**Background**

We hire cleaning machines to shops, clinics and stations, where strangers use them daily and wash them down. Our customers want a floor cleaning robot that sweeps, vacuums and scrubs hard indoor floors overnight. Hired machines get knocked and badly stored, so they must be quick to put right. We need 3,000 a year.

**Goals**

- Scrub a path at least 280 mm wide, and sweep to the foot of a wall on one side.
- Carry 11.5 L of clean water; recover at least 10 L before emptying; hold 5 L of dry dust.
- Work 4.5 hours on a 24 V battery at an average 215 W; recharge within 2.5 hours.
- Travel at 0.7 m/s or more.
- Let a cleaner empty it and change everything that wears on the floor without tools.
- Works cost below 4,500 euros.

**Constraints**

- Pass a 600 mm aisle, turn round in 900 mm, and stand no higher than 700 mm.
- At most 60 kg with empty tanks.
- Climb and hold on 6 degree ramps with full tanks. Sites have door sills and open stairheads.
- Wet floors with detergent, 5 to 40 °C.
- Use our existing dock. Its stations lie on an arc of 297 mm radius: two charging contacts 10 and 16 degrees right of centre and a water coupling 10 degrees left, all 101 mm above the floor. A 24 mm drain spout stands on centre at 172 mm. It charges at 20 A.
- Meet IEC 60335-2-72 and IEC 63327, with an emergency stop.

The maker has sheet metal, machining, welding, tube work and assembly in house, and regular suppliers for castings, forgings, plastics, rubber, springs and electronics.

The designer's answer:

**Where the water sits**

I budget 53 kg dry. With 11.5 kg of clean water and 10 kg of dirty, the worst case is 75 kg. On a 6 degree ramp that asks 75 x 9.81 x sin 6 = 77 N.

Lead batteries of about 960 Wh would weigh some 27 kg and take the robot past 60 kg. A lithium iron phosphate pack of 24 V and 40 Ah weighs 9 kg, so I take that.

Stacking the tanks would keep the plan short. But each needs about 327 mm of height on this footprint, and two above the base plate end near 800 mm, over the limit. They stand one behind the other: battery in front, clean tank over the axle, dirty tank at the rear. With the clean tank in the battery's place, emptying it would change the front caster's load by about 78 N; over the axle the change is 10 N.

For the drive I weigh a steered, driven front wheel against two driven wheels on one axle. With the axle in the middle, the front wheel carries only about 90 N dry and, at a friction of 0.4, pulls 36 N, less than the ramp asks. With the axle at the tail it would grip, but the robot would need more than 1,000 mm to turn. Two driven wheels in the middle turn it on the spot. The farthest point from the axle's middle is the side brush, at 379 mm, so it turns within 759 mm.

The dirty water lies about 150 mm behind the axle and pulls the nose up with 15 N m. On the ramp the slope adds 77 x 0.23 = 18 N m, against 20 N m from the dry robot's own weight. So a third support is needed: a sprung rear caster, 169 mm behind the axle. Its 118 N preload holds another 20 N m, and its 22 mm of travel takes up the ramp's foot.

**Wheels and frame**

The wheels are bought 135 mm hub motors with brake and encoder. The ramp needs 77 x 0.0675 / 2 = 2.6 N m from each, of 4 N m rated. Their two 6 N m brakes hold 12 N m against 5.2. At 113 rpm they run 0.8 m/s.

The base plate is 6 mm steel. Under it hangs a keel, a 3 mm steel trough that carries the wheel clamps, fan, pump and valve. Taking a sill as three times the static load, and both full tanks and the robot on the drive wheels alone, a wheel sees about 1,100 N, 25 mm outside its split aluminium clamp; the 16 mm shaft then works near 80 MPa. In front, a 10 mm steel wall bolts to the base plate's flange and carries the nose plate with the caster. With the rear caster's 20 N m on top of the robot's own 20, the front one, 220 mm ahead of the axle, carries 180 N; a sill puts 540 N there.

These sheets are laser cut, and most are bent. They need no tools of their own, which serves the cost aim at 3,000 a year. Two thin bulkheads rise from the base to the top plate and hold the clean tank between foam pads.

**What touches the floor**

A disc brush wide enough for the path would be at least 280 mm across, but only 220 mm lie between the front caster's wheel and the axle. Two rollers fit: a 48 mm bristle roller that sweeps and a 30 mm microfibre one that scrubs, both 327 mm long. They hang on a steel deck with two guide rods. A self-locking actuator lifts it 20 mm, with 250 N for about 35 N of deck. Lowered, the deck floats, and its weight plus 26 N of spring gives about 60 N on the floor. With half of that on each roller and a friction of 0.5, the larger needs 30 x 0.5 x 0.024 = 0.36 N m, of 0.54 rated. Both use the same 60 W motor and a 1:1 toothed belt. Stainless bearings sit behind lip seals.

A glass-filled nylon hood closes the room round the sweeping roller, and a litter tray hangs in front by magnets. The side brush stands at the right corner and reaches 275 mm from the centre line; the skirt, the widest hard part, reaches 237 mm.

Two curved rubber blades gather the water to a suction spout. Springs and weight press them down with about 20 N. A worm gearmotor lifts them by a 10 mm crank, which needs 0.24 N m of its 1.4. A long slot lets the blades ride up over sills.

Sweeping and scrubbing could each have a fan. One 150 W fan with a three-way valve does both and costs less. In dry work it draws through the bag and filter, in wet work through the dirty tank.

**Tanks and covers**

The tanks are hollow, with necks and awkward plans, so they are rotationally moulded in HDPE; the tools are cheap for this volume. The dirty tank stands under suction, and two flutes break up its flat front. It is a drawer: the rear shell is its front, and two stubs plug into the air ports as it slides in.

The covers are injection moulded, 3 mm thick. Formed sheet would need bosses and pegs bonded on by hand. PC-ABS takes the knocks on bumper, front and head; the painted side panels and rear shell are ABS. The rear skirt is polypropylene and follows the dock's arc. Pull-off covers close the bumper's flanks.

The bumper moves 4.5 mm on pins against two springs and trips two optical switches. That does not stop a robot at speed, so the lidar and cameras must slow it first. For that the front camera must be a safety-rated one that slows the wheels without the computer. Its bay is only 19 mm deep, so the window hatch must stand forward above the bumper to house it. The lidar looks out over the deck from a die-cast aluminium cage, whose top is 617 mm above the floor.

**Leads, assembly and service**

The boards lie on the top plate, under a cover. Two trunks go down the dry corners to sealed connectors in the base plate, and all wet-side leads start below. Loops take the movement of lid and brush deck; the handle's lead passes through its hinge pin. The stop button drops the wheel and cleaning relays and works the wheel driver's safe torque off; the computer stays on.

Assembly begins on the base plate: keel and wheels, battery, bulkheads with the clean tank, dust box. Then brush deck, skirt, squeegee and nose go on from below and in front, and electronics, covers, head and dirty tank follow.

The whole head is a lid that opens 65 degrees over bag, filter and filler. Two 6 N m torque hinges hold its 8 N m of weight. With the left cover pulled off, the litter tray slides out; two thumb screws free the rollers. On the right, the side brush pulls down off its shaft. A screw there would need a tool, so a magnet holds it: the floor pushes the bristles up, and only the brush's 0.2 N of weight hangs on it.

**Against the brief**

The model below does not yet have what must change; its release waits for all of it.

- Scrubbing path: met, 327 mm against 280. The six water holes stand 48 mm apart, so the roller must spread the water 24 mm to each side of them, which wets 288 mm; this is to be tested.
- Sweeping to a wall: met on the right; the bristles pass the skirt by 38 mm.
- Clean water: missed. The tank holds 11.3 L at its full switch. It must grow 5 mm rearward, 347 x 310 x 5 mm = 0.5 L, and the rear bulkhead and dirty tank must move back as far.
- Dirty water: missed. I estimate 9 L when its sensor reports full. The tank must grow 16 mm rearward, 350 x 270 x 16 mm = 1.5 L, and its sensor be set just above 10 L on the first moulding. Rear shell and skirt must move back 21 mm with both tanks' growth, so that drain, contacts and coupling still meet the dock together.
- Dust: met, with a 6 L bag for 5 L. The litter tray keeps only about 0.2 L.
- Run time and power: to be tested. Eight cells of 3.2 V hold 25.6 x 40 = 1,024 Wh; 1,024 Wh / 215 W gives 4.76 hours, so a new pack has 6% to spare. An aged one falls short: the buyer must say at what age 4.5 hours still holds, and the pack must grow to suit. Rollers and electronics take about 90 W, so the fan cannot run at its full 150 W. It shares the other 125 W with the wheels, and its suction must be proved at that.
- Charging: 40 Ah / 20 A = 2 hours on paper; to be tested.
- Speed: met, 0.8 m/s against 0.7.
- No tools: missed in part. Dirty tank, bag, filter, tray with its lip, rollers and side brush come out by hand; the rubber lip behind the brush is glued on, and the squeegee blades sit behind screwed bands under the skirt. The lip must snap on, and the squeegee must come out and open by hand. It is 54 mm high, so the skirt's edge must rise from 32 to 58 mm above the floor to let it pass. Tyres, casters and gauge wheels are screwed on; whether they count is to be asked of the buyer.
- Aisle, turn and height: met, at 512, 759 and 617 mm where 600, 900 and 700 are allowed.
- Mass: met, 53 of 60 kg.
- Ramp: torque and brakes suffice, grip and balance are to be tested. Facing downhill, with 118 N on the rear caster, the dry robot needs a friction of about 0.32. It must get tyres that are shown to reach this on detergent, or it slides. With both tanks full it must hardly speed up on the ramp, or it leans back on the caster's spring. The wheel driver must be set to limit this to 0.1 m/s²: 75 x 0.1 x 0.23 = 1.7 N m. With 16 N m from the dirty water, then 160 mm behind the axle, 2 from the clean and 18 from the slope, that makes 38 of the 40 N m which weight and preload hold, so it must be tried with both tanks full. The computer's IMU must report the ramp, and the controller must then raise the brush deck, as its rollers would lift the nose with another 60 x 0.115 = 7 N m.
- Stairheads: missed. The drop sensors see the floor 109 mm ahead of the caster. Braking at 1 m/s², that is enough only below about 0.45 m/s, so the cameras must find the edge first. The safety-rated one must see it 0.8² / 2 = 0.32 m ahead of the caster, plus its reaction way. No drop sensor looks to the rear, so it may reverse only onto its dock. Two must be added there. Between squeegee and skirt there are only 12 mm for them, and the front ones are 21 mm deep, so their place must be worked out with the new skirt.
- Dock: contacts, coupling and drain stand at the given places; docking is to be tested.
- Door sills, and wet work with detergent from 5 to 40 °C: to be tested. The buyer has yet to give the sills' height, and the casters are only 35 mm across.
- Washing down and quick repair: not shown. The head's grilles are open, so how water keeps off the computer must be worked out, and the usual repairs must be timed.
- Standards: missed while the safety-rated camera and the rear drop sensors are lacking, and to be tested after that; the emergency stop is fitted.
- Cost: not costed; all parts and assembly must be priced against the 4,500 euros before release. The single fan, the untooled sheets and the rotationally moulded tanks serve it.

design.py (build123d, millimetres) builds the pieces and their assembly, and ends with product, the parts list, where each made piece names the folder of its shop programs. Part 1 of 5:

FILE: design.py
"""Commercial floor cleaning robot: sweeps, vacuums and scrubs. x to its left, y rearward from the bumper lip, z up."""
import math
from functools import cache

from build123d import *


CUT, KEEP = Mode.SUBTRACT, Mode.INTERSECT
X, Y, Z = Vector(1, 0, 0), Vector(0, 1, 0), Vector(0, 0, 1)
SIDES = (1, -1)  # left, right
FAR = 700  # reaches past the whole robot
WALL, SEAM, DRAFT = 3, 1.2, 1  # mouldings: wall, gap between two covers, degrees
COVE, ROOT, SHUT_OFF, GATE_FLAT = 0.5, 0.8, 4, 0.7  # inside radius between walls, as a share of the wall; radius at ribs and bosses; lean where steel shuts on steel; room for a gate's vestige
CLEAR = {3: 3.4, 4: 4.5, 5: 5.5, 6: 6.6}  # ISO 273 clearance holes; tapped holes stand at the thread's size
PILOT, CLINCH_HOLE = 2.7, 5.4  # for 3.5 thread-forming screws, and for M4 self-clinching nuts

# ---- Skin. A seam plane is (z at y = 0, degrees of rise to the rear).
WAIST, NECK, DECK = (381, 15), (499, 2.5), (521, 6)
WIDEST_Y = 300
# A row is (z, rise, half width, front y, rear y, fullness of the nose, its taper, fullness of the tail).
FRONT_ROWS = [(120, 0, 203.5, 35, 515, 3.7, 0.03, 2.85), (480, 0, 195, 45.5, 505, 3.75, 0.03, 2.85)]
GREY_ROWS = [(25, 0, 213, 30, 526.5, 3.7, 0, 2.65), (364, 15, 207.5, 35, 521, 3.7, 0, 2.65), (383, 15, 196, 42, 506, 3.65, 0.02, 2.55)]
RIM_ROWS = [(20, 0, 206.5, 30, 516, 3.7, 0.03, 2.85), (364, 15, 196.5, 40, 510, 3.7, 0.03, 2.85), (385, 15, 188, 48, 498, 3.7, 0.03, 2.75)]
TOP_ROWS = [(378, 15, 196.5, 42, 507, 3.7, 0.03, 2.6), (415, 12.8, 186, 51.5, 495, 3.6, 0.05, 2.65), (452, 10.5, 178.5, 54, 489, 3.7, 0.06, 2.7),
            (488, 8.3, 173.5, 55, 486, 3.8, 0.06, 2.7), (525, 6, 170, 56, 484, 3.85, 0.06, 2.7)]
BROW = 6  # the handle overhangs the nose
DECK_PLAN = (141, 75, 460, 3.7, 0, 2.65)
BUMPER_PLAN = (210, 8, 515, 2.65, -0.38, 2.85)
LIP_PLAN = (212.5, 0, 515, 2.6, -0.39, 2.85)
LIP_Z, FACE_Z, COLLAR_Z, SHELL_Z = (34, 53), 105, 126.5, 128
BUMPER_END_Y, COVER_END_Y, PANEL_Y, PANEL_Z = 60, 232, (237, 385), 35
TUCK_Y, TUCK_Z = 265, 418  # the front shell runs on under the side panels
HATCH_X, HATCH_Z, WINDOW_X, WINDOW_Z, WINDOW_Y, MULLION_X = 76, (251, 380), 69, (330, 373), 50, 43
RECESS_X, RECESS_Z, RECESS_Y, LEDGE_X, LEDGE_Z = 75, (426, 488), 108, 64, 435
CAMERA_TILT, CAMERA_AT = 35, (88, 473)
GRILLE_Y, GRILLE_Z, GRILLE_PITCH, GRILLE_COLUMNS, GRILLE_D = 120, 486, (5.25, 7.7), 12, (4.4, 1.4)
WAVE_PITCH, WAVE_DEPTH, WAVE_WIDTH, WAVE_ANGLE = 16, 0.5, 5, 36
BAND, BAND_STEP = 24, 2  # raised edge of the side panels
STRIP = [(267, 167), (285, 173), (285, 433), (267, 428)]
FLAP_Y, FLAP_Z, KNUCKLES, PORT_Y, PORT_Z = (289, 380), (402, 435), (15.5, 10), (194, 232), (285, 318)  # knuckles: from the middle, length
TRIM = 2  # thickness of strips, flaps and panes
POCKET_X, POCKET_Z, POCKET_Y = (30, 149), (62, 98), (11, 47)
TAB_Y, TAB_Z, TAB_X = 100, (36, 51), 212
SKIRT_Y, SKIRT_R, SKIRT_END, SKIRT_Z, SKIRT_SEAM = 242, 298, (210, 413, 27), (32, 123), 39
DOCK_ANGLE, DOCK_Z, DOCK_FLANGE, PERFORATION = 10, 101, 30, (2, 4.5, 48.5)  # nine holes under the water coupling: size, pitch, middle z
GROOVE = (0.8, 0.5)  # a moulded seam: width, depth
GRIP_X, GRIP_Z, GRIP_Y, REAR_HATCH_Z = 70, (454, 488), 506, 448
GRIP_LINE, GRIP_DIMPLES = [(124, 468.5), (78, 478)], [(124, 458), (124, 479), (84, 458), (80, 487)]  # in the beaded field, on each side of the grip
STUD_Z, STUD_Y, HOOD_Y = (299, 329), 524, 531  # two screw heads stand out of the rear shell
TONGUE_X, TONGUE_Y, HINGE, HEEL_Y = 53, 473, (475, 535), 350
KEY_X, KEY_Z, KEY_SIZE = 11, 514, (19, 14)
SCREEN_Y, SCREEN, SKYLIGHT_Y, SKYLIGHT = 174, (186, 114), 291, (100, 52)
BUTTON_X, BUTTON_Y, BUTTON_HOLE = 85, 405, 23
LIDAR_Y, HEIGHT, CAGE_FOOT, CAGE_CAP, CAGE_SILL_Z = 404, 617, 70, 56, 574

# ---- Frame and fixings of the covers
BASE_Z, TOP_Z, NOSE_Z, KEEL_Z = (136, 142), (484, 486), (51, 54), (36, 39)
FRONT_WALL_Y, REAR_WALL_Y, THIN = 246, 369, 2  # front faces of the bulkheads, and their sheet
KEEL_X, KEEL_Y, KEEL_SCREWS = 118, (244, 398), [(132, 256), (132, 330), (132, 384)]
FRONT_FEET, REAR_FEET, FRONT_HEADS, REAR_HEADS = [(128, 232), (141, 232)], [(177, 354)], [(136, 261)], [(92, 384), (106, 384)]
SHELL_SEAT, SHELL_SCREWS = 4, [(198.5, 258, 170), (194.5, 258, 340)]
PANEL_SEAT_X, PANEL_SCREWS = 186, [(276, 215), (276, 385), (354, 418)]
REAR_SEAT_Y, REAR_SCREWS, SKIRT_SCREWS = 514.5, [(22, 412)], [(171, 414), (72, 484)]
TOP_X, TOP_Y, TOP_RIM, REAR_EDGE_Y = 120, (248, 501), 16, 511  # the top plate is a channel; the base plate ends under the dirty tank
SHELF, DECK_SCREWS, PLATE_POSTS, SHELL_LEG = 32, [(84, 102), (122, 222)], [(122, 345), (62, 437)], (86, 440)
HINGE_PIN, HINGE_HEAD, HINGE_BARREL, HINGE_Z, HINGE_SCREWS, HANDLE_SWING = 10, 14, 18, (540, 544), [(22, 447), (22, 457)], 105
HEEL_WALL, HEEL_RIB = 4.5, (62, 66)  # each hinge pin's knurl grips both
CAGE_Z, CAGE_SCREWS, LIDAR_SCREWS = 547, [(x, y) for x in (-43, 43) for y in (-26, 26)], [(20, 20), (-20, -20)]
LIDAR_BASE, CAGE_GASKET, LIDAR_GASKET, RING_FOAM = (57, 11), [(79.5, 19), (68.5, 12.5)], (66, 12.5), 8  # across the flats, corner radius; thickness
LINER_WALL, TAB_SCREW_X, HEAD_SCREWS = 2.5, 196, [(122, 138), (122, 168)]
NOSE_WALL_Y, NOSE_WALL_Z, NOSE_WALL_SCREWS, NOSE_SCREW_X, NOSE_THREAD = (58.5, 68.5), 128, [(x, 115) for x in (16, 48, 80)], (24, 84), 9
CONTACT_ANGLES, CONTACT_NECK, SOCKET_D = (-10, -16), 8, 20
# The head is a lid, and the rear shell is the front of a drawer that holds the dirty tank
LID_HINGE, LID_HINGE_X, LID_FOOT_Y, LID_SWING = (508, 499.5), 36, 484, 65
LID_HINGE_SCREWS, LID_FOOT_SCREWS = [(LID_HINGE_X, y) for _, y in HINGE_SCREWS], [(LID_HINGE_X + side * 19, LID_FOOT_Y) for side in SIDES]
STRIKE_Z, CATCH_Z, BUTTON_Z, BOLT_X, BOLT_STROKE = 423, 412, (427, 432), 22, 8
LATCH_AT, LATCH_D, LATCH_STUD, LATCH_PIN = (48, 473), 12, 6, (2.5, 11)  # beside the way of the tank's neck; the stud's cross pin: size, length
# Bumper guides
NOSE_FRONT_Y, BUMP, STOP_X, FLAG_X, FLAG_Y = 32, 4.5, (6, 18, 30, 41), 36, 41.5  # the flags stand 1.5 short of the beams
PIN_AT, PIN_BOSS_Y, PIN_TAB_Y = (58, 72), 34, 50
LAP_Y, LAP_SCREWS = 62, [(167, 88), (177, 88)]
ARM_X, ARM_Y, ARM_Z, ARM_PIN, ARM_TAB_Y = 196.5, (136, 231.5), 98, (225, 87), (219.5, 233)  # an arm on each flank carries the side cover
COVER_PEGS, COVER_MAGNETS, PEG_D = (146, 210), (164, 192), 6

# ---- Running gear
AXLE_Y, WHEEL_D, WHEEL_X, WHEEL_SHAFT = 290, 135, (145, 189), 16
AXLE_Z = WHEEL_D / 2
CLAMP_LENGTH, CLAMP_PORTS, CAP_SCREW_Y, PLATE = 24, [(-14, 20), (14, 20)], 17, 6
CLAMP_FOOT, CLAMP_THREAD = -5.5, 12
CASTER_Y, CASTER_TRAIL, CASTER_D = 60, 10, 35
TAIL_Y, TAIL_TRAVEL, TAIL_SCREW_X, TAIL_SPRING_Z = 449, 22, 19, 57  # the sprung rear caster, between the squeegee's ends
BRUSH_AT, BRUSH_R, BRUSH_Z, BUNDLES, HUB_D = (-163, 78), 112, 25, 12, 48
TRAY_X, TRAY_Y, TRAY_Z, MAGNETS = (-85, 180.5), (82, 125.8), (13, 92.5), [(x, 104) for x in (-60, 48, 156)]
RAMP_AT, RAMP_ANGLE, RAMP_LENGTH, MAGNET, TRAY_RIBS, TRAY_CORNER, TRAY_WALL = (109.4, 48), 60, 55.3, (12, 4), range(-77, 175, 50), 20, 2
LIP, LIP_NOTCH, LIP_PITCH, GUARD_X, GUARD_Z = 2, (8, 4), 30, (-168, -88), 28  # the rubber lips touch the floor, and let the air in by notches

# ---- Brush deck
ROLLERS = [(155, 24), (195, 15)]  # y, radius
ROLLER_X, CHEEK_X, DECK_Z = (-149, 178), (-170, 182), (97, 100)
MOTORS, MOTOR_D, MOTOR_LENGTH, MOTOR_SCREWS, BELT_SET = [(158, 76.9), (199, 76.9)], 36, 100, 12.5, 1  # each motor slides so far up or down
PULLEY_D, PULLEY_FLANGE, BELT_X = 12.2, 15, (-182, -173)  # GT2, 20 teeth on motor and roller
GAUGE_D, GAUGE_X = 27, (202, -200)  # the gauge wheels land when the rollers are set 1.5 into the floor
BLOCK_X, BLOCK_SCREWS, COVER_SCREWS, IDLER_SCREWS = (-167, -151), [(176, 11), (176, 38)], [(177, 56), (178.5, 86)], [(150, 66), (190, 66)]
BLOCK_AT, BLOCK_SIZE, DRIVE_BEARING, SEAL_D = (-175, 24), (66, 40), (19, 6), 16  # pairs of 698 bearings carry the belts: diameter, width
BEARING_D, SHOULDER_D, SEAT_DEPTH = 16, 13, 2 * DRIVE_BEARING[1]  # 688 bearings at the idle end
HOOD_WALL, HOOD_EDGE_Z, HOOD_Z, HOOD_X, HOOD_Y_RANGE, HOOD_POSTS = 2.5, 12, 57, (-153, 181), (127, 214), [(x, y) for x in (-52, 120) for y in (147, 191)]
MOUTH_Z, PARTITION_Y, PARTITION_Z = 53, 181, 24
DRIP, DRIP_D, DRIP_WALL, DRIP_END, DRIP_BEND, DRIP_RISE, DRIP_HOLE, DRIP_HOLES = (152, 205, 44), 6, 1, -129, 12, 26, 1.2, range(-120, 125, 48)
LIFT, PRESS, FLOAT, LIFT_AT, LIFT_SCREW_X, DECK_RODS = 20, 5, 14, (-55, 224), 24, [(105, 222)]  # PRESS: the rod goes on, and loads the spring
ROD_D, DECK_ROD, SQUEEGEE_ROD, ROD_THREAD, BUSH_SCREWS = 10, 100, 80, (5, 10), [(10.25, 10.25), (-10.25, -10.25)]  # square flange, 29 bolt circle

# ---- Squeegee
RAISED, BLADE_Z, SQUEEGEE_Z, SQUEEGEE_X = 14, (14, 49), (33, 53), 214
BLADE, BAND_SHEET, BAND_Z = 3, 1, (35, 49)
FRONT_ARC, REAR_ARC = (171, 312, 43), (242, 276, 54)  # centre y, inner radius of the blade, degrees each way
SQUEEGEE_RODS, CARRIER_SCREWS, CRANK_AT, CRANK_R = [(110, 432)], [(80, 491), (146, 463)], (-48, 78), 10
BLADE_SET, YOKE_FLOAT = 4, 20  # how far the blades may bend under, and ride up
SPOUT_AT, SPOUT_Z = (0, 502), (26, 68)  # its mouth works 12 above the floor, where the rear blade gathers the water
YOKE_Y, CARRIER_SHEET, GEARBOX_SCREWS, CRANK_HUB, CRANK_BORES = 411, 3, [(9, 9), (-24, -9)], 18, (6, 4.98)
BAND_HOLE, NOTCH, NOTCHES = 3.5, 4, 6
BAND_HOLES = {FRONT_ARC: [-0.75, -0.45, -0.15, 0.15, 0.45, 0.75], REAR_ARC: [-0.8, -0.48, -0.16, 0.16, 0.48, 0.8]}  # by their share of the half arc; the end screws pass each other
BAND_RIB, BAND_PILOT = 8.5, 2.3

# ---- Air and water
PIPE_D, PIPE_WALL, GROMMET_D, PIPE_LIP, GRIP = 28, 1.5, 34, 3, 0.97  # GRIP: a rubber bore, as a share of what it holds
AIR_AT, ELBOW_R, FAN_D, FAN_X = (55, 320, 88), 28, 88, (-75, 22)
SLEEVE_D, SLEEVE_BORE, SLEEVE_LENGTH = 98, 85, 24
DRY_IN, DRY_OUT, WET_IN, WET_OUT = (0, 221), (55, 221), (-96, 389), (55, 389)
HOSE_D, HOSE_Z, HOSE_BEND, DRY_HOSE_Z = 33, (100, 116), 24, (80, 133)  # the wet hose runs under the skirt's ledge, and climbs over the keel
CUFFS, BELLOWS = (13, 12), (4, 39, 1.3)  # of the dry hose: its lower and upper cuff; its folds, their diameter, and their wall along the radius
AIR_PORT_Z, AIR_PORT_SCREW_X, STUB_Y, FLUTE_Y, FLUTE = 434, 14, (400, 434), 416, 50  # the risers stand in two flutes of the dirty tank, which plugs into them
COLLAR_D, COLLAR, STUB_LEAD, STUB_DRAFT = 36, 2, (1, 2), 0.6  # stubs and drain valve bear on their grommets' lips by a collar; the stub's lead-in: deep, long
AIR_PORT_Y = FLUTE_Y - COLLAR - 2 * PIPE_LIP
CLEAN_Z, DIRTY_Z, TANK_EDGE, PADS, FOAM, FOAM_PADS = (147, 474), (142, 464), 9, [(120, 306), (-120, 306)], 5, [(130, 310)]
CLEAN_PLAN, CLEAN_WALL, CLEAN_NECK = [(-177, 251.5, 20), (0, 253, 500), (177, 251.5, 20), (177, 365.5, 20), (0, 364, 500), (-177, 365.5, 20)], 3.5, (144, 330, 44)
DIRTY_Y, DIRTY_FLANK, DIRTY_BEVEL = (374, 513), [(190, 400, 24), (162, 456, 110), (112, 496, 120)], (484, 430)  # the bevel passes under the grip
DIRTY_PLAN = [(-190, DIRTY_Y[0], 14), *[(x + u * FLUTE / 2, y, r) for x, _ in (WET_IN, WET_OUT) for u, y, r in ((-1, DIRTY_Y[0], 14), (-1, FLUTE_Y, 4), (1, FLUTE_Y, 4), (1, DIRTY_Y[0], 14))],
              (190, DIRTY_Y[0], 14), *DIRTY_FLANK, (48, DIRTY_Y[1], 150), (-48, DIRTY_Y[1], 150), *[(-x, y, r) for x, y, r in DIRTY_FLANK[::-1]]]
DIRTY_WALL, DIRTY_NECK = 4.5, (-20.5, 437, 88)  # it stands under the fan's suction: the flutes keep its flat faces narrow
NECK_HEIGHT, LEVEL_AT, FLOAT_CAGE_X, LEVEL_SENSORS = 12, (-145, 335), -37, [(-152, 415), (-152, 172)]  # dirty tank full, clean tank empty
OUTLET, INLET, DRAIN_Z, FITTING_D, SPIGOT_D, GROMMET_LIP, WELL_NUT_D = (-98, 280), (98, 350), 172, 16, 12, 1.5, 9.5
BATTERY_X, BATTERY_Y, BATTERY_Z, STRAP_Z, STRAP_Y, STRAP_FEET = 150, (76, 200), 284, 291, (104, 148), [(166, 114), (166, 138)]
BOX_PLAN, BOX_Z, BOX_WALL, BOX_SCREWS, LID_SCREWS = [(-152, 90, 35), (152, 90, 35), (152, 243, 8), (-152, 243, 8)], 418, 2.5, [(112, 136)], [(162, 180)]
GASKET, GASKET_SET = 1, 0.8  # under the lid: free and squeezed
PUMP_AT, VALVE_AT = (-55, 259), (95, 262)

# ---- Electrics
BOARD, BOARD_HOLES, BOARD_Z, BOARDS = (108, 100), [(x, y) for x in (-50, 50) for y in (-46, 46)], 492, [(-55, 304), (55, 304)]
BOARD_RADIUS, BOARD_THICKNESS = 2, 1.6
GUARD_BOX, GUARD_TOP, GUARD_SCREWS, TRUNK_Y = (112, 250, 358), 529, [(24, 364)], (256, 280)  # the boards' cover: half width, front and rear
HEAD_FAN, HEAD_FAN_AT, HEAD_FAN_WAY = 40, (-160, 142.1, 465.4), (-0.92, -0.335, 0.2)  # behind the right grille
DRIVER_Y, DRIVER, COMPUTER_Y, COMPUTER = 415, (130, 86, 26), 160, (120, 90, 24)
KEEL_HOLE, KEEL_HOLE_D, MOTOR_LEAD_X, DROP_LEAD_X, POCKET_LEAD_X = (263, 108), 28, -100, 110, 145.7
JUNCTION, JUNCTION_SIZE, SPEAKER_AT, SENSOR_AT, CAMERA_Y, DROP_TILT = (166, 192), (26, 48), (140, 150, 460), (100, 52), 72, 30


# ---------------------------------------------------------------- shared features
def tan(degrees):
    return math.tan(math.radians(degrees))


def level(seam, y):
    """Height of a seam plane at y."""
    return seam[0] + y * tan(seam[1])


def seam_plane(seam, y=0, lift=0):
    return Plane((0, y, level(seam, y) + lift), X, Vector(0, -tan(seam[1]), 1))


def across(y):
    """The plane at y, with the robot's x and z; its normal looks forward."""
    return Plane.XZ.offset(-y)


def rect(u0, u1, v0, v1):
    return [(u0, v0), (u1, v0), (u1, v1), (u0, v1)]


def square(size):
    return rect(-size / 2, size / 2, -size / 2, size / 2)


def both(points):
    """The points, and their twins on the right."""
    return [(side * p[0], *p[1:]) for side in SIDES for p in points]


def contour(corners, radius=0, grow=0):
    """A closed outline through anticlockwise corners (u, v) or (u, v, radius), grown outward."""
    points, ends = [Vector(*c[:2]) for c in corners], []
    for k, p in enumerate(points):
        a, b = (p - points[k - 1]).normalized(), (points[(k + 1) % len(points)] - p).normalized()
        p = p + (a + b).cross(Z) * (grow / (1 + a.dot(b)))
        r = corners[k][2] if len(corners[k]) > 2 else radius
        r = r and max(r + math.copysign(1, a.cross(b).Z) * grow, 0.4)
        half = math.radians(a.get_angle(b)) / 2
        ends.append((p - a * r * math.tan(half), p + (b - a).normalized() * r * (1 / math.cos(half) - 1), p + b * r * math.tan(half)) if r else (p, p, p))
    edges = []
    for (start, middle, end), following in zip(ends, ends[1:] + ends[:1]):
        edges += [Edge.make_three_point_arc(start, middle, end)] if start != end else []
        edges.append(Edge.make_line(end, following[0]))
    return Wire(edges)


def prism(plane, corners, depth, radius=0, draft=0, grow=0):
    """An outline extruded from a plane; it narrows by the draft."""
    if not draft:
        return Solid.extrude(plane * Face(contour(corners, radius, grow)), plane.z_dir * depth)
    return Solid.make_loft([plane * contour(corners, radius, grow), plane.offset(depth) * contour(corners, radius, grow - abs(depth) * tan(draft))], True)


def block(x0, x1, y0, y1, z0, z1):
    return Solid.make_box(abs(x1 - x0), abs(y1 - y0), abs(z1 - z0), Plane((min(x0, x1), min(y0, y1), min(z0, z1))))


def rod(start, way, d, draft=0):
    """A cylinder from start along way; it narrows by the draft."""
    plane = Plane(Vector(start), z_dir=way)
    return Solid.make_cone(d / 2, d / 2 - way.length * tan(draft), way.length, plane) if draft else Solid.make_cylinder(d / 2, way.length, plane)


def drill(points, way, d, draft=0):
    add([rod(p, way, d, draft) for p in points], mode=CUT)


def round_inside(radius, keep=lambda edge: True):
    """Rounds the sharp inside corners of the piece that is being built."""
    piece, sides = Compound(solids()), {}
    for face in piece.faces():
        for edge in face.edges():
            sides.setdefault(edge, []).append(face.normal_at(edge @ 0.5))

    def hollow(edge, a, b):
        return a.get_angle(b) > 20 and piece.solid().is_inside(edge @ 0.5 + (a - b).normalized() * 0.1)

    fillet([edge for edge, normals in sides.items() if keep(edge) and hollow(edge, normals[0], normals[-1])], radius)


def below(seam, lift=0):
    return prism(Plane.YZ.offset(-FAR), [(-100, -100), (FAR, -100), (FAR, level(seam, FAR) + lift), (-100, level(seam, -100) + lift)], 2 * FAR)


def between(y0, y1):
    return block(-FAR, FAR, y0, y1, -100, FAR)


def plan_point(row, angle, inset=0):
    """A point of a row's outline: 0 is the left flank, -90 the nose, 90 the tail."""
    z, rise, half, front, rear, nose, taper, tail = row

    def at(a):
        c, s = math.cos(math.radians(a)), math.sin(math.radians(a))
        n, reach, narrow = (nose, WIDEST_Y - front, taper) if s < 0 else (tail, rear - WIDEST_Y, 0)
        r = (abs(c) ** n + abs(s) ** n) ** (-1 / n)
        return Vector(half * r * c * (1 - narrow * (r * s) ** 2), WIDEST_Y + reach * r * s)

    p = at(angle) - (at(angle + 0.01) - at(angle - 0.01)).normalized().cross(Z) * inset
    return Vector(p.X, p.Y, level((z, rise), p.Y))


def section(row, inset=0, steps=24):
    halves = []
    for start in (-180, 0):
        angles = [start + 180 * k / steps for k in range(steps + 1)]
        ways = [(plan_point(row, a + 0.05, inset) - plan_point(row, a - 0.05, inset)) * (1800 / steps) for a in (start, start + 180)]
        halves.append(Edge.make_spline([plan_point(row, a, inset) for a in angles], ways, parameters=list(range(steps + 1)), scale=False))
    return Wire(halves)


def hull(rows, inset=0, ruled=True):
    return Solid.make_loft([section(row, inset) for row in rows], ruled)


def drafted_hull(plan, z0, z1, draft, inset=0):
    """One outline from z0 to z1; it narrows upward by the draft."""
    return Solid.make_loft([section((z0, 0, *plan), inset), section((z1, 0, *plan), inset + (z1 - z0) * tan(draft))], True)


# ---------------------------------------------------------------- skin. A *_form(inset) is the outer body, sunk by inset.
def front_point(angle, z, inset=0):
    low, high = (plan_point(row, angle, inset) for row in FRONT_ROWS)
    return low + (high - low) * ((z - low.Z) / (high.Z - low.Z))


def waves(z0, z1, angles):
    """The front's diagonal flutes: shallow vees that rise from the nose toward both flanks."""
    run = [0]
    for a, b in zip(angles, angles[1:]):
        run.append(run[-1] + (front_point(b, z0) - front_point(a, z0)).length)
    flutes = []
    for foot in range(z0 - 15 * WAVE_PITCH, z1, WAVE_PITCH):
        path = [(a, foot + s * tan(WAVE_ANGLE) * (1 - 0.35 * math.exp(-s / 90))) for a, s in zip(angles, run)]
        path = [(a, z) for a, z in path if z0 < z < min(z1, level(WAIST, front_point(a, z).Y) - 7)]
        if len(path) > 3:
            path = [path[round(k * (len(path) - 1) / min(len(path) - 1, 10))] for k in range(min(len(path), 11))]
            vees = [[front_point(a, z, WAVE_DEPTH), front_point(a, z - WAVE_WIDTH, -WAVE_DEPTH), front_point(a, z + WAVE_WIDTH, -WAVE_DEPTH)] for a, z in path]
            flutes.append(Solid.make_loft([Wire.make_polygon(v) for v in vees]))
    return flutes


def hatch_prism(grow):
    return prism(across(25), rect(-HATCH_X, HATCH_X, *HATCH_Z), -45, 7, DRAFT, grow)


@cache
def front_form(inset):
    with BuildPart() as form:
        add(hull(FRONT_ROWS, inset))
        add(hatch_prism(inset + 0.6) - hull(FRONT_ROWS, inset + WALL), mode=CUT)
    return form.part


def front_bounds():
    top = level(WAIST, PANEL_Y[0]) - SEAM / 2
    edge = PANEL_Y[0] - SEAM / 2
    return prism(Plane.YZ.offset(-FAR), [(0, SHELL_Z), (TUCK_Y, SHELL_Z), (TUCK_Y, TUCK_Z - 8), (edge, TUCK_Z), (edge, top), (0, WAIST[0] - SEAM / 2)], 2 * FAR)


@cache
def front_blank():
    with BuildPart() as shell:
        add(front_form(0))
        add(front_form(WALL), mode=CUT)
        add(front_bounds(), mode=KEEP)
        add(hatch_opening(), mode=CUT)
        for side in SIDES:
            for x, y, z in SHELL_SCREWS:  # flat seats inside and outside
                add(prism(Plane.YZ.offset(side * x), rect(y - 60, TUCK_Y + 5, z - 6, z + 6), side * WALL, 0, -20) & hull(FRONT_ROWS, 1) & between(0, TUCK_Y))
                add(prism(Plane.YZ.offset(side * (x + SHELL_SEAT)), rect(y - 6, TUCK_Y + 5, z - 5, z + 5), -side * 2, 0, -20) & between(0, TUCK_Y))
    return shell.part


def hatch_opening():
    return prism(across(25), rect(-HATCH_X, HATCH_X, WINDOW_Z[0] - 11, HATCH_Z[1] + 3), -45, 4, DRAFT, -1.3) & block(-FAR, FAR, 0, FAR, 0, HATCH_Z[1] - 0.5)


def front_holes(side):
    socket = [rod(port_plane().origin + X * 6, X * -10, SOCKET_D + 2)] * (side < 0)  # under the port flap
    return [rod((side * (x - 2), y, z), X * side * 12, CLEAR[4]) for x, y, z in SHELL_SCREWS] + socket


def front_flutes(side):
    flutes = waves(SHELL_Z + 7, 440, [-70.5 + 1.5 * k for k in range(36)])
    return flutes if side > 0 else [f.mirror(Plane.YZ) for f in flutes]


def make_front_shell():
    with BuildPart() as shell:
        add(front_blank())
        for side in SIDES:
            add(front_holes(side) + front_flutes(side), mode=CUT)
    return shell.part


def port_plane():
    """Touches the right flank, in the middle of the charging port's flap."""
    z = sum(PORT_Z) / 2
    angle = min(range(-179, -140), key=lambda a: abs(front_point(a, z).Y - sum(PORT_Y) / 2))
    along, upward = front_point(angle - 1, z) - front_point(angle + 1, z), front_point(angle, z + 1) - front_point(angle, z)
    return Plane(front_point(angle, z), along, upward.cross(along)).offset(0.05)


def make_port_flap():
    w, h = (PORT_Y[1] - PORT_Y[0]) / 2, (PORT_Z[1] - PORT_Z[0]) / 2
    with BuildPart() as flap:
        add(prism(Plane.XY, rect(-w, w, -h, h), 1.5, 3, DRAFT))
        add(rod((0, 0, 0), Z * -5, (SOCKET_D - 4) / GRIP, DRAFT))  # plugs the charging socket
        drill([(0, 0, 0)], Z * -5, SOCKET_D - 7, -DRAFT)
    return flap.part


def window_well(inset):
    return prism(across(WINDOW_Y + inset), rect(-WINDOW_X, WINDOW_X, *WINDOW_Z), 12 + inset, 2, -28, inset * 0.55)


@cache
def hatch_form(inset):
    return hull(FRONT_ROWS, inset) - window_well(inset)


def make_window_hatch():
    with BuildPart() as hatch:
        add(hatch_form(0))
        add(hatch_form(WALL - 0.1), mode=CUT)
        round_inside(ROOT)
        add(hatch_prism(0), mode=KEEP)
        for x0, x1 in ((-WINDOW_X + 6, -MULLION_X - 5), (-20, 20), (MULLION_X + 5, WINDOW_X - 6)):
            add(prism(across(WINDOW_Y - 1), rect(x0, x1, WINDOW_Z[0] + 9, WINDOW_Z[1] - 9), -6, 2), mode=CUT)
    return hatch.part


POSTS = [(x, y, round(level(DECK, y)) - 14) for x, y in both(DECK_SCREWS)]  # tops of the upper shell's posts, under the deck's bosses
HINGE_POSTS = [(x, y, HINGE_Z[0]) for x, y in both(PLATE_POSTS)]  # and under the hinge plate


@cache
def upper_form(inset):
    with BuildPart() as form:
        add(hull(TOP_ROWS, inset, False))
        add(below(NECK, -SEAM / 2 - inset), mode=KEEP)
        if inset == WALL:
            fillet(form.faces().filter_by(seam_plane(NECK)).edges(), WALL * COVE)
        add([rod((x, y, z - inset), Z * (level(NECK, y) - 2 - z), 15 - 2 * inset, -DRAFT) for x, y, z in POSTS + HINGE_POSTS])
        if not inset:
            fillet(form.edges(Select.NEW), ROOT)
    return form.part


def upper_openings():
    """In the shelf under the deck; it is widened round the boards' cover and the lid's hinges."""
    (x, y0, y1), floor = GUARD_BOX, Plane.XY.offset(490)
    return [drafted_hull(DECK_PLAN, 490, 540, 0, SHELF), prism(floor, rect(-x - 1.5, x + 1.5, y0 - 6, y1 + 6), 50, 4), prism(floor, rect(4 - TONGUE_X, TONGUE_X - 4, 400, 488), 50, 4)]


@cache
def upper_blank():
    with BuildPart() as shell:
        add(upper_form(0))
        add(upper_form(WALL), mode=CUT)
        add(below(WAIST, SEAM / 2), mode=CUT)
        add(upper_openings(), mode=CUT)
        drill([(x, y, z + 1) for x, y, z in POSTS + HINGE_POSTS], Z * -5, 4)
        add([rod((x, y, TOP_Z[1]), Z * (level(NECK, y) - 2 - TOP_Z[1]), 6.6, -0.6) for x, y in both(HEAD_SCREWS + [SHELL_LEG])])  # bosses, and legs under the hinges
        drill([(x, y, TOP_Z[1]) for x, y in both(HEAD_SCREWS)], Z * 12, PILOT)
    return shell.part


def recess_opening():
    return prism(across(30), rect(-RECESS_X, RECESS_X, *RECESS_Z), -38, 7, DRAFT, 0.4)


def grille(side):
    """Speaker holes, staggered, that shrink toward the rear."""
    pins = []
    for column in range(GRILLE_COLUMNS):
        y, d = GRILLE_Y + column * GRILLE_PITCH[0], GRILLE_D[0] + (GRILLE_D[1] - GRILLE_D[0]) * column / (GRILLE_COLUMNS - 1)
        for row in range(-1, 8):
            z = GRILLE_Z - (row + column % 2 / 2) * GRILLE_PITCH[1] + (y - GRILLE_Y) * tan(NECK[1])
            if level(WAIST, y) + 24 < z < level(NECK, y) - 11:
                pins.append(rod((side * 150, y, z), X * side * 45, round(d, 1)))
    return pins


def make_upper_shell():
    with BuildPart() as shell:
        add(upper_blank())
        add([recess_opening(), *grille(1), *grille(-1)], mode=CUT)
    return shell.part


def camera_plane(lift=0):
    return Plane((0, *CAMERA_AT), X, Vector(0, -1, -tan(CAMERA_TILT))).offset(lift)


@cache
def liner_form(grow):
    with BuildPart() as form:
        add(prism(across(40), rect(-RECESS_X, RECESS_X, *RECESS_Z), 40 - RECESS_Y - grow, 7, 2, grow + 1.5))
        split(bisect_by=camera_plane(-grow), keep=Keep.TOP)
        add(prism(across(64 + grow), rect(-LEDGE_X, LEDGE_X, RECESS_Z[0] - 15, LEDGE_Z), -60, 3, -2, -grow), mode=CUT)
    return form.part


def make_recess_liner():
    with BuildPart() as liner:
        add(liner_form(LINER_WALL))
        add(liner_form(0), mode=CUT)
        round_inside(LINER_WALL * COVE)
        add(hull(TOP_ROWS, WALL + 0.08, False), mode=KEEP)
        drill([(0, CAMERA_AT[0] - 15, CAMERA_AT[1])], Y * 30, 10)  # camera lead
        add(prism(across(62), rect(-BOLT_X, BOLT_X, *BUTTON_Z), -6, 1), mode=CUT)  # for the lid's release
    return liner.part


def strip_plane(lift=0):
    return Plane((210.3 + lift, 0, 0), Y, Vector(1, 0, tan(0.75)))


def flap_plane(lift=0):
    return Plane((205.9 + lift, sum(FLAP_Y) / 2, sum(FLAP_Z) / 2), Vector(-tan(3), 1, 0), Vector(1, tan(3), 0)).offset(-TRIM)


def flap_corners():
    w, h = (FLAP_Y[1] - FLAP_Y[0]) / 2 - 1, (FLAP_Z[1] - FLAP_Z[0]) / 2
    return rect(-w, w - 2, -h, h)


def panel_corners():
    y0, y1 = PANEL_Y[0], PANEL_Y[1] - SEAM / 2
    return [(y0, PANEL_Z, 5), (y1, PANEL_Z, 0), (y1, level(WAIST, y1) - SEAM / 2, 0), (y0, level(WAIST, y0) - SEAM / 2, 9)]


@cache
def panel_form(inset):
    y0, y1 = PANEL_Y[0] + BAND, PANEL_Y[1] + 20
    field = [(y0, PANEL_Z + 20, 6), (y1, PANEL_Z + 20, 0), (y1, level(WAIST, y1) - 13, 0), (y0, level(WAIST, y0) - 19, 12)]
    with BuildPart() as form:
        add(hull(GREY_ROWS, inset - BAND_STEP))
        add(block(150, 250, 225, 400, 28, 520), mode=KEEP)
        add(prism(Plane.YZ.offset(196), field, 24, 0, -15, inset - 3) - hull(GREY_ROWS, inset), mode=CUT)
        add(prism(strip_plane(-inset), STRIP, 12, 3, -DRAFT, 0.5 + inset * 0.8), mode=CUT)
        add(prism(flap_plane(-inset), flap_corners(), 12, 2, -DRAFT, 0.7 + inset * 0.8), mode=CUT)
        drill([(PANEL_SEAT_X + WALL - inset, y, z) for y, z in PANEL_SCREWS], X * 30, 9 + 2 * inset * 0.8, -DRAFT)
    return form.part


def panel_room(inset):
    """The front and lower edges turn in toward the body."""
    corners = [(PANEL_Y[0], PANEL_Z, 5), (420, PANEL_Z, 0), (420, 540, 0), (PANEL_Y[0], 540, 0)]
    return panel_form(inset) & prism(Plane.YZ.offset(170), corners, 60, 0, DRAFT, 0.7 - inset)


def panel_rim(inset):
    """The body's surface, on which those edges end."""
    return hull(RIM_ROWS, inset) & (between(0, PANEL_Y[0] + 12) + block(0, FAR, 0, FAR, 0, PANEL_Z + 12))


@cache
def make_left_panel():
    with BuildPart() as panel:
        add(panel_form(0))
        add(prism(Plane.YZ.offset(170), panel_corners(), 60, 0, DRAFT, 0.45), mode=KEEP)
        add(panel_room(WALL), mode=CUT)
        add(panel_rim(0), mode=CUT)
        round_inside(WALL * COVE, lambda edge: edge.center().Y < PANEL_Y[0] + 2 * WALL or edge.center().Z < PANEL_Z + 2 * WALL)
        drill([(PANEL_SEAT_X - 1, y, z) for y, z in PANEL_SCREWS], X * 6, CLEAR[4])
    return panel.part


def make_right_panel():
    with BuildPart() as panel:
        add(make_left_panel())
        mirror(about=Plane.YZ, mode=Mode.REPLACE)
    return panel.part


def grip_hood(inset):
    return prism(across(HOOD_Y - inset), rect(-GRIP_X, GRIP_X, GRIP_Z[1] + 5.5, GRIP_Z[1] + 12.5), 28, 3, -14, -inset * 0.6)


@cache
def rear_form(inset):
    with BuildPart() as form:
        add(hull(GREY_ROWS, inset))
        add(grip_hood(inset) - hull(GREY_ROWS, inset + 1))
        add(prism(across(GRIP_Y - inset), rect(-GRIP_X, GRIP_X, *GRIP_Z), -30, 8, -1.5, inset), mode=CUT)
        drill([(x, REAR_SEAT_Y + WALL - inset, z) for x, z in both(REAR_SCREWS)], Y * 20, 11.5 + 2 * inset, -2)
    return form.part


TANK_SCREWS = both(REAR_SCREWS) + [(0, z) for z in STUD_Z]


def rear_bounds():
    y, z = PANEL_Y[1] + SEAM / 2, SKIRT_Z[1] + SEAM
    return prism(Plane.YZ.offset(-FAR), [(y, z), (560, z), (560, level(WAIST, 560) - SEAM / 2), (y, level(WAIST, y) - SEAM / 2)], 2 * FAR)


def make_rear_shell():
    hatch = [(-138, REAR_HATCH_Z), (138, REAR_HATCH_Z), (138, 490), (100, 494), (-100, 494), (-138, 490)]
    with BuildPart() as shell:
        add(rear_form(0))
        add(rear_form(WALL), mode=CUT)
        add(rear_bounds(), mode=KEEP)
        round_inside(WALL * COVE, lambda edge: edge.length > 150)  # at the shoulder
        round_inside(WALL * COVE, lambda edge: abs(edge.center().Y - GRIP_Y) < 0.01)  # the grip's floor
        round_inside(ROOT, lambda edge: abs(edge.center().Y - HOOD_Y + WALL) < 0.01)  # in its hood
        round_inside(ROOT, lambda edge: edge.length > 100 and edge.center().Z < GRIP_Z[0] - WALL)  # behind it
        bead = prism(across(460), hatch, -80, 8, 0, 0.6) - prism(across(450), hatch, -100, 8, 0, -0.6)
        add(bead - hull(GREY_ROWS, 0.6) - prism(across(550), rect(-GRIP_X, GRIP_X, GRIP_Z[1], FAR), 100, 0, -DRAFT, 4), mode=CUT)  # round the grip; it ends at the hood
        marks = [prism(across(460), [(side * x, z + side * way * 0.7) for way, line in ((1, GRIP_LINE), (-1, GRIP_LINE[::-1])) for x, z in line], -80) for side in SIDES]
        add([mark - hull(GREY_ROWS, 0.6) for mark in marks + [rod((x, 460, z), Y * 80, 1.6) for x, z in both(GRIP_DIMPLES)]], mode=CUT)
        add([rod((0, STUD_Y - 2, z), Y * way, 11, DRAFT) for z in STUD_Z for way in (2, REAR_SEAT_Y - STUD_Y + 2)])  # seats, and bosses that reach the tank
        drill([(x, 495, z) for x, z in TANK_SCREWS], Y * 40, CLEAR[5])
        drill([(LATCH_AT[0], 495, LATCH_AT[1])], Y * 20, LATCH_D + 0.15)
        drill([(0, 495, DRAIN_Z)], Y * 40, PIPE_D + 3)
    return shell.part


@cache
def bumper_form(inset, past=0):
    """Lip, face and hollow collar, from the nose to the side panels. past: it runs on so far below and above, as a mould's parting."""
    top = FRONT_ROWS[0][2:]
    blend = lambda f: [a + (b - a) * f for a, b in zip(BUMPER_PLAN, top)]
    collar = [(FACE_Z + rise * (COLLAR_Z - FACE_Z) - inset * (1 - rise) + bool(inset) * (rise == 1), 0, *blend(f)) for f, rise in ((0, 0), (0.4, 0.13), (0.72, 0.38), (0.92, 0.7), (1, 1))]
    rows = [(LIP_Z[0] - bool(inset) - past, 0, *LIP_PLAN), (LIP_Z[1] - 2 - inset, 0, *LIP_PLAN), (LIP_Z[1] + 1 - inset, 0, *BUMPER_PLAN), *collar]
    return hull(rows + [(COLLAR_Z + past, 0, *top)] * bool(past), inset) & between(-10, 260)


def pocket(side, inset):
    """A wedge that deepens outward; its end wall carries a camera that looks across the nose."""
    (x0, x1), (y0, y1) = POCKET_X, POCKET_Y
    with BuildPart() as wedge:
        add(prism(across(-5), rect(x0, x1, *POCKET_Z), -60, 6, 2, 1 + inset))
        split(bisect_by=Plane((x0, y0, 0), Z, Vector(y1 - y0, x0 - x1, 0)).offset(-inset), keep=Keep.TOP)
    return wedge.part if side > 0 else wedge.part.mirror(Plane.YZ)


@cache
def nose_form(inset, past=0):
    return bumper_form(inset, past).cut(*(pocket(side, inset) for side in SIDES))


def make_bumper():
    with BuildPart() as bumper:
        add(nose_form(0))
        add(nose_form(WALL), mode=CUT)
        add(between(-10, BUMPER_END_Y - SEAM / 2), mode=KEEP)
        round_inside(ROOT, lambda edge: POCKET_Z[0] - 2 * WALL < edge.center().Z < FACE_Z - WALL - 0.5 and 20 < abs(edge.center().X) < 160)  # at the pockets
        round_inside(WALL * COVE, lambda edge: edge.length > 300)  # at the lip and the collar
        inside = nose_form(WALL / 2)
        for x, z in both(LAP_SCREWS):  # bosses, stops and flags
            add(rod((x, LAP_Y, z), Y * -20, 7.5, -DRAFT) & inside)
        for x, z in both([PIN_AT]):
            add(rod((x, PIN_BOSS_Y, z), Y * -28, 11, -DRAFT) & inside)
        for x in (side * u for side in SIDES for u in STOP_X):
            add(prism(across(NOSE_FRONT_Y - BUMP), rect(x - 1, x + 1, NOSE_Z[0] - 3, NOSE_Z[1] + 3), 30, 0, -0.6) & inside)
        for x in (-FLAG_X, FLAG_X):
            add(prism(across(FLAG_Y), rect(x - 0.8, x + 0.8, NOSE_Z[1] + 8, NOSE_Z[1] + 16), 30, 0, -0.6) & inside)
        add([rod((x, LAP_Y, z), Y * -20, PILOT + 0.1, 0.55) & nose_form(WALL) for x, z in both(LAP_SCREWS)], mode=CUT)
        drill([(x, PIN_BOSS_Y, z) for x, z in both([PIN_AT])], Y * -10.5, 6)
        drill(both([(POCKET_LEAD_X, 30, sum(POCKET_Z) / 2)]), Y * 25, 4)
    return bumper.part


def cover_bounds():
    return prism(Plane.YZ.offset(135), rect(BUMPER_END_Y + SEAM / 4, COVER_END_Y + SEAM / 2, 0, 200), 100, 0, 0.6)

@cache
def cover_blank():
    """It pulls off sideways by its yellow tab: two pegs place it on its arm, and two magnets hold it."""
    seat, inside, z = ARM_X + THIN + MAGNET[1], bumper_form(WALL / 2), ARM_PIN[1]
    with BuildPart() as cover:
        add(bumper_form(0))
        add(bumper_form(WALL), mode=CUT)
        add(cover_bounds(), mode=KEEP)
        round_inside(WALL * COVE)
        add(prism(Plane.YZ.offset(190), rect(TAB_Y - 12, TAB_Y + 12, 20, LIP_Z[1] + 2), 40, 2, -DRAFT), mode=CUT)
        add(prism(Plane.YZ.offset(TAB_SCREW_X - 4), rect(TAB_Y - 2.6, TAB_Y + 2.6, TAB_Z[1], TAB_Z[1] + 7.5), 24, 0, -0.6) & inside & block(0, FAR, 0, FAR, TAB_Z[1], FAR))
        add([rod((ARM_X - 0.5, y, z), X * 20, PEG_D, -DRAFT) & inside for y in COVER_PEGS])
        add([(rod((seat, y, z), X * 14, MAGNET[0], -DRAFT) - rod((seat, y, z), X * 14, MAGNET[0] - 4, DRAFT)) & inside for y in COVER_MAGNETS])
    return cover.part


@cache
def make_left_cover():
    with BuildPart() as cover:
        add(cover_blank())
        drill([(TAB_SCREW_X, TAB_Y, TAB_Z[1])], Z * 9, BAND_PILOT)
    return cover.part


def make_right_cover():
    with BuildPart() as cover:
        add(make_left_cover())
        mirror(about=Plane.YZ, mode=Mode.REPLACE)
    return cover.part


def skirt_outline(inset):
    x, y, r = SKIRT_END
    out = Vector(x, y - SKIRT_Y).normalized()
    centre = Vector(0, SKIRT_Y) + out * (SKIRT_R - r)
    left = [centre + out * (r - inset), centre + Vector(1, -1).normalized() * (r - inset), centre - Y * (r - inset)]
    right = [Vector(-p.X, p.Y) for p in left]
    arc = Edge.make_three_point_arc
    return Wire([arc(*left[::-1]), arc(left[0], (0, SKIRT_Y + SKIRT_R - inset), right[0]), arc(*right), Edge.make_line(right[2], left[2])])


@cache
def skirt_form(inset):
    z0, z1 = SKIRT_Z[0] - bool(inset), SKIRT_Z[1] - inset
    with BuildPart() as form:
        add(Solid.make_loft([Pos(0, 0, z) * skirt_outline(inset + (z - SKIRT_Z[0]) * tan(DRAFT)) for z in (z0, z1)], True))
        chamfer(form.faces().sort_by(Axis.Z)[-1].edges(), 2.5 - inset / 2)
        add([rod((x, y, BASE_Z[0] - inset), Z * (SKIRT_Z[1] - BASE_Z[0] - 1), 16 - 2 * inset, -2) for x, y in both(SKIRT_SCREWS)])
    return form.part


def skirt_opening():
    with BuildPart() as opening:
        add(rod((0, SKIRT_Y, 20), Z * 130, 2 * (SKIRT_R - 50), -SHUT_OFF))
        drill([(x, y, 20) for x, y in both(SKIRT_SCREWS)], Z * 130, 42, SHUT_OFF)
    return opening.part


@cache
def skirt_blank():
    with BuildPart() as skirt:
        add(skirt_form(0))
        add(skirt_form(WALL), mode=CUT)
        add(skirt_opening(), mode=CUT)
        seam = block(-GROOVE[0] / 2, GROOVE[0] / 2, SKIRT_Y + 200, FAR, 0, BASE_Z[0])
        add([seam.rotate(Axis((0, SKIRT_Y, 0), Z), side * SKIRT_SEAM) - skirt_form(GROOVE[1]) for side in SIDES], mode=CUT)
        drill([(x, y, BASE_Z[0] + 1) for x, y in both(SKIRT_SCREWS)], Z * -6, CLEAR[4])
    return skirt.part


def dock_plane(angle):
    """The skirt's face, so many degrees left of its middle."""
    out = Y.rotate(Axis.Z, -angle)
    return Plane(Vector(0, SKIRT_Y, DOCK_Z) + out * (SKIRT_R - (DOCK_Z - 9 - SKIRT_Z[0]) * tan(DRAFT)), Z, out)


def skirt_holes():
    """Place and size: the water coupling, the perforation under it, and the charging contacts."""
    (d, pitch, z), coupling = PERFORATION, dock_plane(DOCK_ANGLE)
    small = [coupling.shift_origin(coupling.from_local_coords((z - DOCK_Z + u * pitch, v * pitch, 0))).offset((DOCK_Z - z) * tan(DRAFT)) for u in (-1, 0, 1) for v in (-1, 0, 1)]
    return [(coupling, FITTING_D), *((plane, d) for plane in small), *((dock_plane(angle), CONTACT_NECK) for angle in CONTACT_ANGLES)]


def make_skirt():
    with BuildPart() as skirt:
        add(skirt_blank())
        add([rod(plane.offset(1).origin, plane.z_dir * -8, d) for plane, d in skirt_holes()], mode=CUT)
    return skirt.part


def handle_rows():
    return [(*row[:3], row[3] - BROW, *row[4:]) for row in TOP_ROWS]


def tongue(grow, draft):
    return prism(Plane.XY.offset(500), rect(-TONGUE_X, TONGUE_X, 430, 530), 90, 0, draft, grow)


@cache
def handle_form(inset):
    with BuildPart() as form:
        add(hull(handle_rows(), inset, False))
        add(below(DECK, -inset), mode=KEEP)
        if inset < WALL:
            fillet(form.faces().sort_by(Axis.Z)[-1].edges(), WALL * (1 + COVE) - inset)
        add(drafted_hull(DECK_PLAN, 480, 590, -0.7, -0.4 - inset), mode=CUT)
        add(tongue(0.6 + inset * HEEL_WALL / WALL, -0.7), mode=CUT)
        if inset == WALL:
            fillet(form.faces().filter_by(seam_plane(DECK)).edges(), WALL * COVE)
    return form.part


def knuckle():
    """What is taken off the handle's heels, so that they clear the shell as it rises."""
    y, z = HINGE
    return block(-FAR, FAR, y, FAR, 400, z) - rod((-FAR, y, z), X * 2 * FAR, 2 * (z - level(NECK, y) - SEAM / 2 + 0.2))


def heel_relief():
    """Lets the inner wall swing clear of the deck."""
    return drafted_hull(DECK_PLAN, 490, HINGE[1], SHUT_OFF, -WALL - 7.4) & prism(Plane.XY.offset(480), rect(-FAR, FAR, HEEL_Y, FAR), 100, 0, SHUT_OFF, 2.8)


@cache
def handle_blank():
    with BuildPart() as handle:
        add(handle_form(0))
        add(handle_form(WALL), mode=CUT)
        add([prism(Plane.XY.offset(524), rect(*sorted(side * x for x in HEEL_RIB), 440, 500), 50, 0, -0.5) & handle_form(WALL / 2) for side in SIDES])
        add(below(NECK, SEAM / 2), mode=CUT)
        add(knuckle(), mode=CUT)
        add(heel_relief(), mode=CUT)
    return handle.part


def key_openings():
    w, h = KEY_SIZE
    return [prism(across(40), rect(x - w / 2, x + w / 2, KEY_Z - h / 2, KEY_Z + h / 2), -15, 3) for x in (KEY_X, -KEY_X)]


def keyed_handle():
    with BuildPart() as handle:
        add(handle_blank())
        add(key_openings(), mode=CUT)
    return handle.part


def make_handle():
    with BuildPart() as handle:
        add(keyed_handle())
        add([rod((side * (TONGUE_X - 12), *HINGE), X * side * (HEEL_RIB[1] - TONGUE_X + 13), HINGE_HEAD - 0.1) for side in SIDES], mode=CUT)  # the teeth of the pins' knurls bite 0.3 deeper
    return handle.part


def make_handle_sole():
    with BuildPart() as sole:  # closes the handle from below
        add(handle_form(WALL + 0.1))
        add(below(NECK, SEAM / 2 + 2.5), mode=KEEP)
        add(below(NECK, SEAM / 2), mode=CUT)
        add(between(sole.part.bounding_box().min.Y + GATE_FLAT, HEEL_Y), mode=KEEP)
    return sole.part


def deck_pocket(y, size, radius, depth, grow):
    return prism(seam_plane(DECK, y).offset(-depth), rect(-size[0] / 2, size[0] / 2, -size[1] / 2, size[1] / 2), depth + 2, radius, -8, grow)


@cache
def deck_form(inset):
    with BuildPart() as form:
        add(drafted_hull(DECK_PLAN, 490, 590, 0.7, inset))
        add(tongue(-0.2 - inset, 0.7) & hull(handle_rows(), inset, False))
        add(below(DECK, -inset), mode=KEEP)
        add(deck_pocket(SCREEN_Y, SCREEN, 4, TRIM + inset, 0.3 + inset), mode=CUT)
        add(deck_pocket(SKYLIGHT_Y, SKYLIGHT, SKYLIGHT[1] / 2 - 0.5, TRIM + inset, 0.3 + inset), mode=CUT)
        if inset == WALL:
            fillet(form.faces().filter_by(seam_plane(DECK)).sort_by(SortBy.AREA)[-1].edges(), WALL * COVE)
    return form.part


def deck_openings():
    top = Plane.XY.offset(600)
    screen = prism(top, rect(-SCREEN[0] / 2, SCREEN[0] / 2, SCREEN_Y - SCREEN[1] / 2, SCREEN_Y + SCREEN[1] / 2), -80, 7, 0, -5)
    cage = prism(top, [(x, y + LIDAR_Y) for x, y in square(CAGE_FOOT)], -46, 13, 0, 0.4)
    return [screen, cage, rod((0, SKYLIGHT_Y, 600), Z * -60, 24), *(rod((side * BUTTON_X, BUTTON_Y, 600), Z * -60, BUTTON_HOLE) for side in SIDES)]


@cache
def deck_blank():
    with BuildPart() as deck:
        add(deck_form(0))
        add(deck_form(WALL), mode=CUT)
        bosses = POSTS + [(x, y, HINGE_Z[1]) for x, y in both(PLATE_POSTS)] + [(x, y + LIDAR_Y, CAGE_Z) for x, y in CAGE_SCREWS]
        add([rod(p, Z * (level(DECK, p[1]) - WALL / 2 - p[2]), 6.6, -0.6) for p in bosses])
        add(below(NECK, -SEAM / 2), mode=CUT)
        add([rod(p, Z * (level(DECK, p[1]) - WALL - p[2]), PILOT) for p in bosses], mode=CUT)
        add(deck_openings(), mode=CUT)
        add(block(-TONGUE_X - 1, TONGUE_X + 1, TONGUE_Y, TONGUE_Y + SEAM, 500, 600) - below(DECK, -0.8), mode=CUT)
    return deck.part


def pin_ways():
    return [rod((side * (TONGUE_X - 8), *HINGE), X * side * 12, HINGE_HEAD + 1) for side in SIDES]


def make_deck():
    with BuildPart() as deck:
        add(deck_blank())
        add(pin_ways(), mode=CUT)
    return deck.part


def cage_form(inset):
    foot = prism(Plane.XY.offset(CAGE_Z - bool(inset)), square(CAGE_FOOT), CAGE_SILL_Z - CAGE_Z + bool(inset), 13, 5, 0.8 - inset)
    posts = prism(Plane.XY.offset(CAGE_SILL_Z - 1), square(CAGE_CAP), HEIGHT - inset - CAGE_SILL_Z + 1, 4.5, 5.2, 4 - inset)
    return foot + posts


def cage_core(grow=0):
    return prism(Plane.XY.offset(CAGE_Z - WALL - 1), square(CAGE_FOOT), HEIGHT - CAGE_Z + 1 + grow, 14.5, 5.2, grow - 2.8)


def cage_windows(reach=30):
    half, head = CAGE_CAP / 2, HEIGHT - 5
    window = prism(Plane.YZ.offset(half - 6), [(2.8 - half, CAGE_SILL_Z + 0.6), (half - 2.8, CAGE_SILL_Z + 0.6), (half - 4.5, head), (4.5 - half, head)], reach, 2.5, -2)
    return [window.rotate(Axis.Z, a) for a in (0, 90, 180, 270)]


@cache
def cage_blank():
    with BuildPart() as cage:
        add(cage_form(0))
        fillet(cage.faces().sort_by(Axis.Z)[-1].edges(), 1.5)
        add(prism(Plane.XY.offset(CAGE_Z - WALL), rect(-48, 48, -40, 40), WALL, 8, 1.5))  # flange under the deck
        fillet(cage.faces().filter_by(Plane.XY).sort_by(Axis.Z)[1].inner_wires().edges(), 0.8)
        add(cage_core(), mode=CUT)
        drill([(x, y, CAGE_Z + 1) for x, y in CAGE_SCREWS], Z * -5, 4.2, 3)
    return cage.part


def foam_ring(outside, inside):
    return flat_cover(square(outside[0]), RING_FOAM, outside[1], [(square(inside[0]), inside[1])])


def make_cage_gasket():
    return foam_ring(*CAGE_GASKET)  # closed-cell; sticks under the deck and hugs the cage's foot


def make_lidar_gasket():
    return foam_ring(LIDAR_GASKET, LIDAR_BASE)  # closed-cell; sticks on the hinge plate, squeezed between the lidar's base and the cage


def make_lidar_cage():
    with BuildPart() as cage:
        add(cage_blank())
        add(cage_windows(), mode=CUT)
    return cage.part


def flat_cover(corners, thickness, radius, holes=()):
    with BuildPart() as cover:
        with BuildSketch():
            add(Face(contour(corners, radius), [contour(*h) for h in holes]))
        extrude(amount=thickness)
    return cover.part


def make_side_strip():
    return flat_cover(STRIP, TRIM, 3)


def make_side_flap():
    (front, rear, *top), (reach, length) = flap_corners(), KNUCKLES
    middle, z = (front[0] + rear[0]) / 2, front[1]
    notches = [(middle + side * reach + u * length / 2, z + v * SEAM, 0) for side in (-1, 1) for u, v in ((-1, 0), (-1, 1), (1, 1), (1, 0))]
    return flat_cover([front, *notches, rear, *top], TRIM, 2)


def make_side_pane():
    return flat_cover(rect(-12, 12, -20.5, 20.5), TRIM / 2, 1.5)


def make_centre_pane():
    return flat_cover(rect(0.6 - MULLION_X, MULLION_X - 0.6, -20.5, 20.5), TRIM, 1.5, [(rect(-25, 25, -17, 17), 4)])


def make_lens_pane():
    return flat_cover(rect(-24.6, 24.6, -16.6, 16.6), TRIM, 3.6)


def make_skylight():
    return flat_cover(rect(-SKYLIGHT[0] / 2, SKYLIGHT[0] / 2, -SKYLIGHT[1] / 2, SKYLIGHT[1] / 2), TRIM, SKYLIGHT[1] / 2 - 0.5)


def tab_form(inset):
    return prism(Plane.XY.offset(TAB_Z[1] - inset), rect(TAB_SCREW_X - 9, TAB_X, -7, 7), TAB_Z[0] - TAB_Z[1], 3, -DRAFT, -inset)


def make_tab():
    with BuildPart() as tab:
        add(tab_form(0))
        add(tab_form(2), mode=CUT)
        drill([(TAB_SCREW_X, 0, TAB_Z[1])], Z * -3, CLEAR[3])
    return tab.part
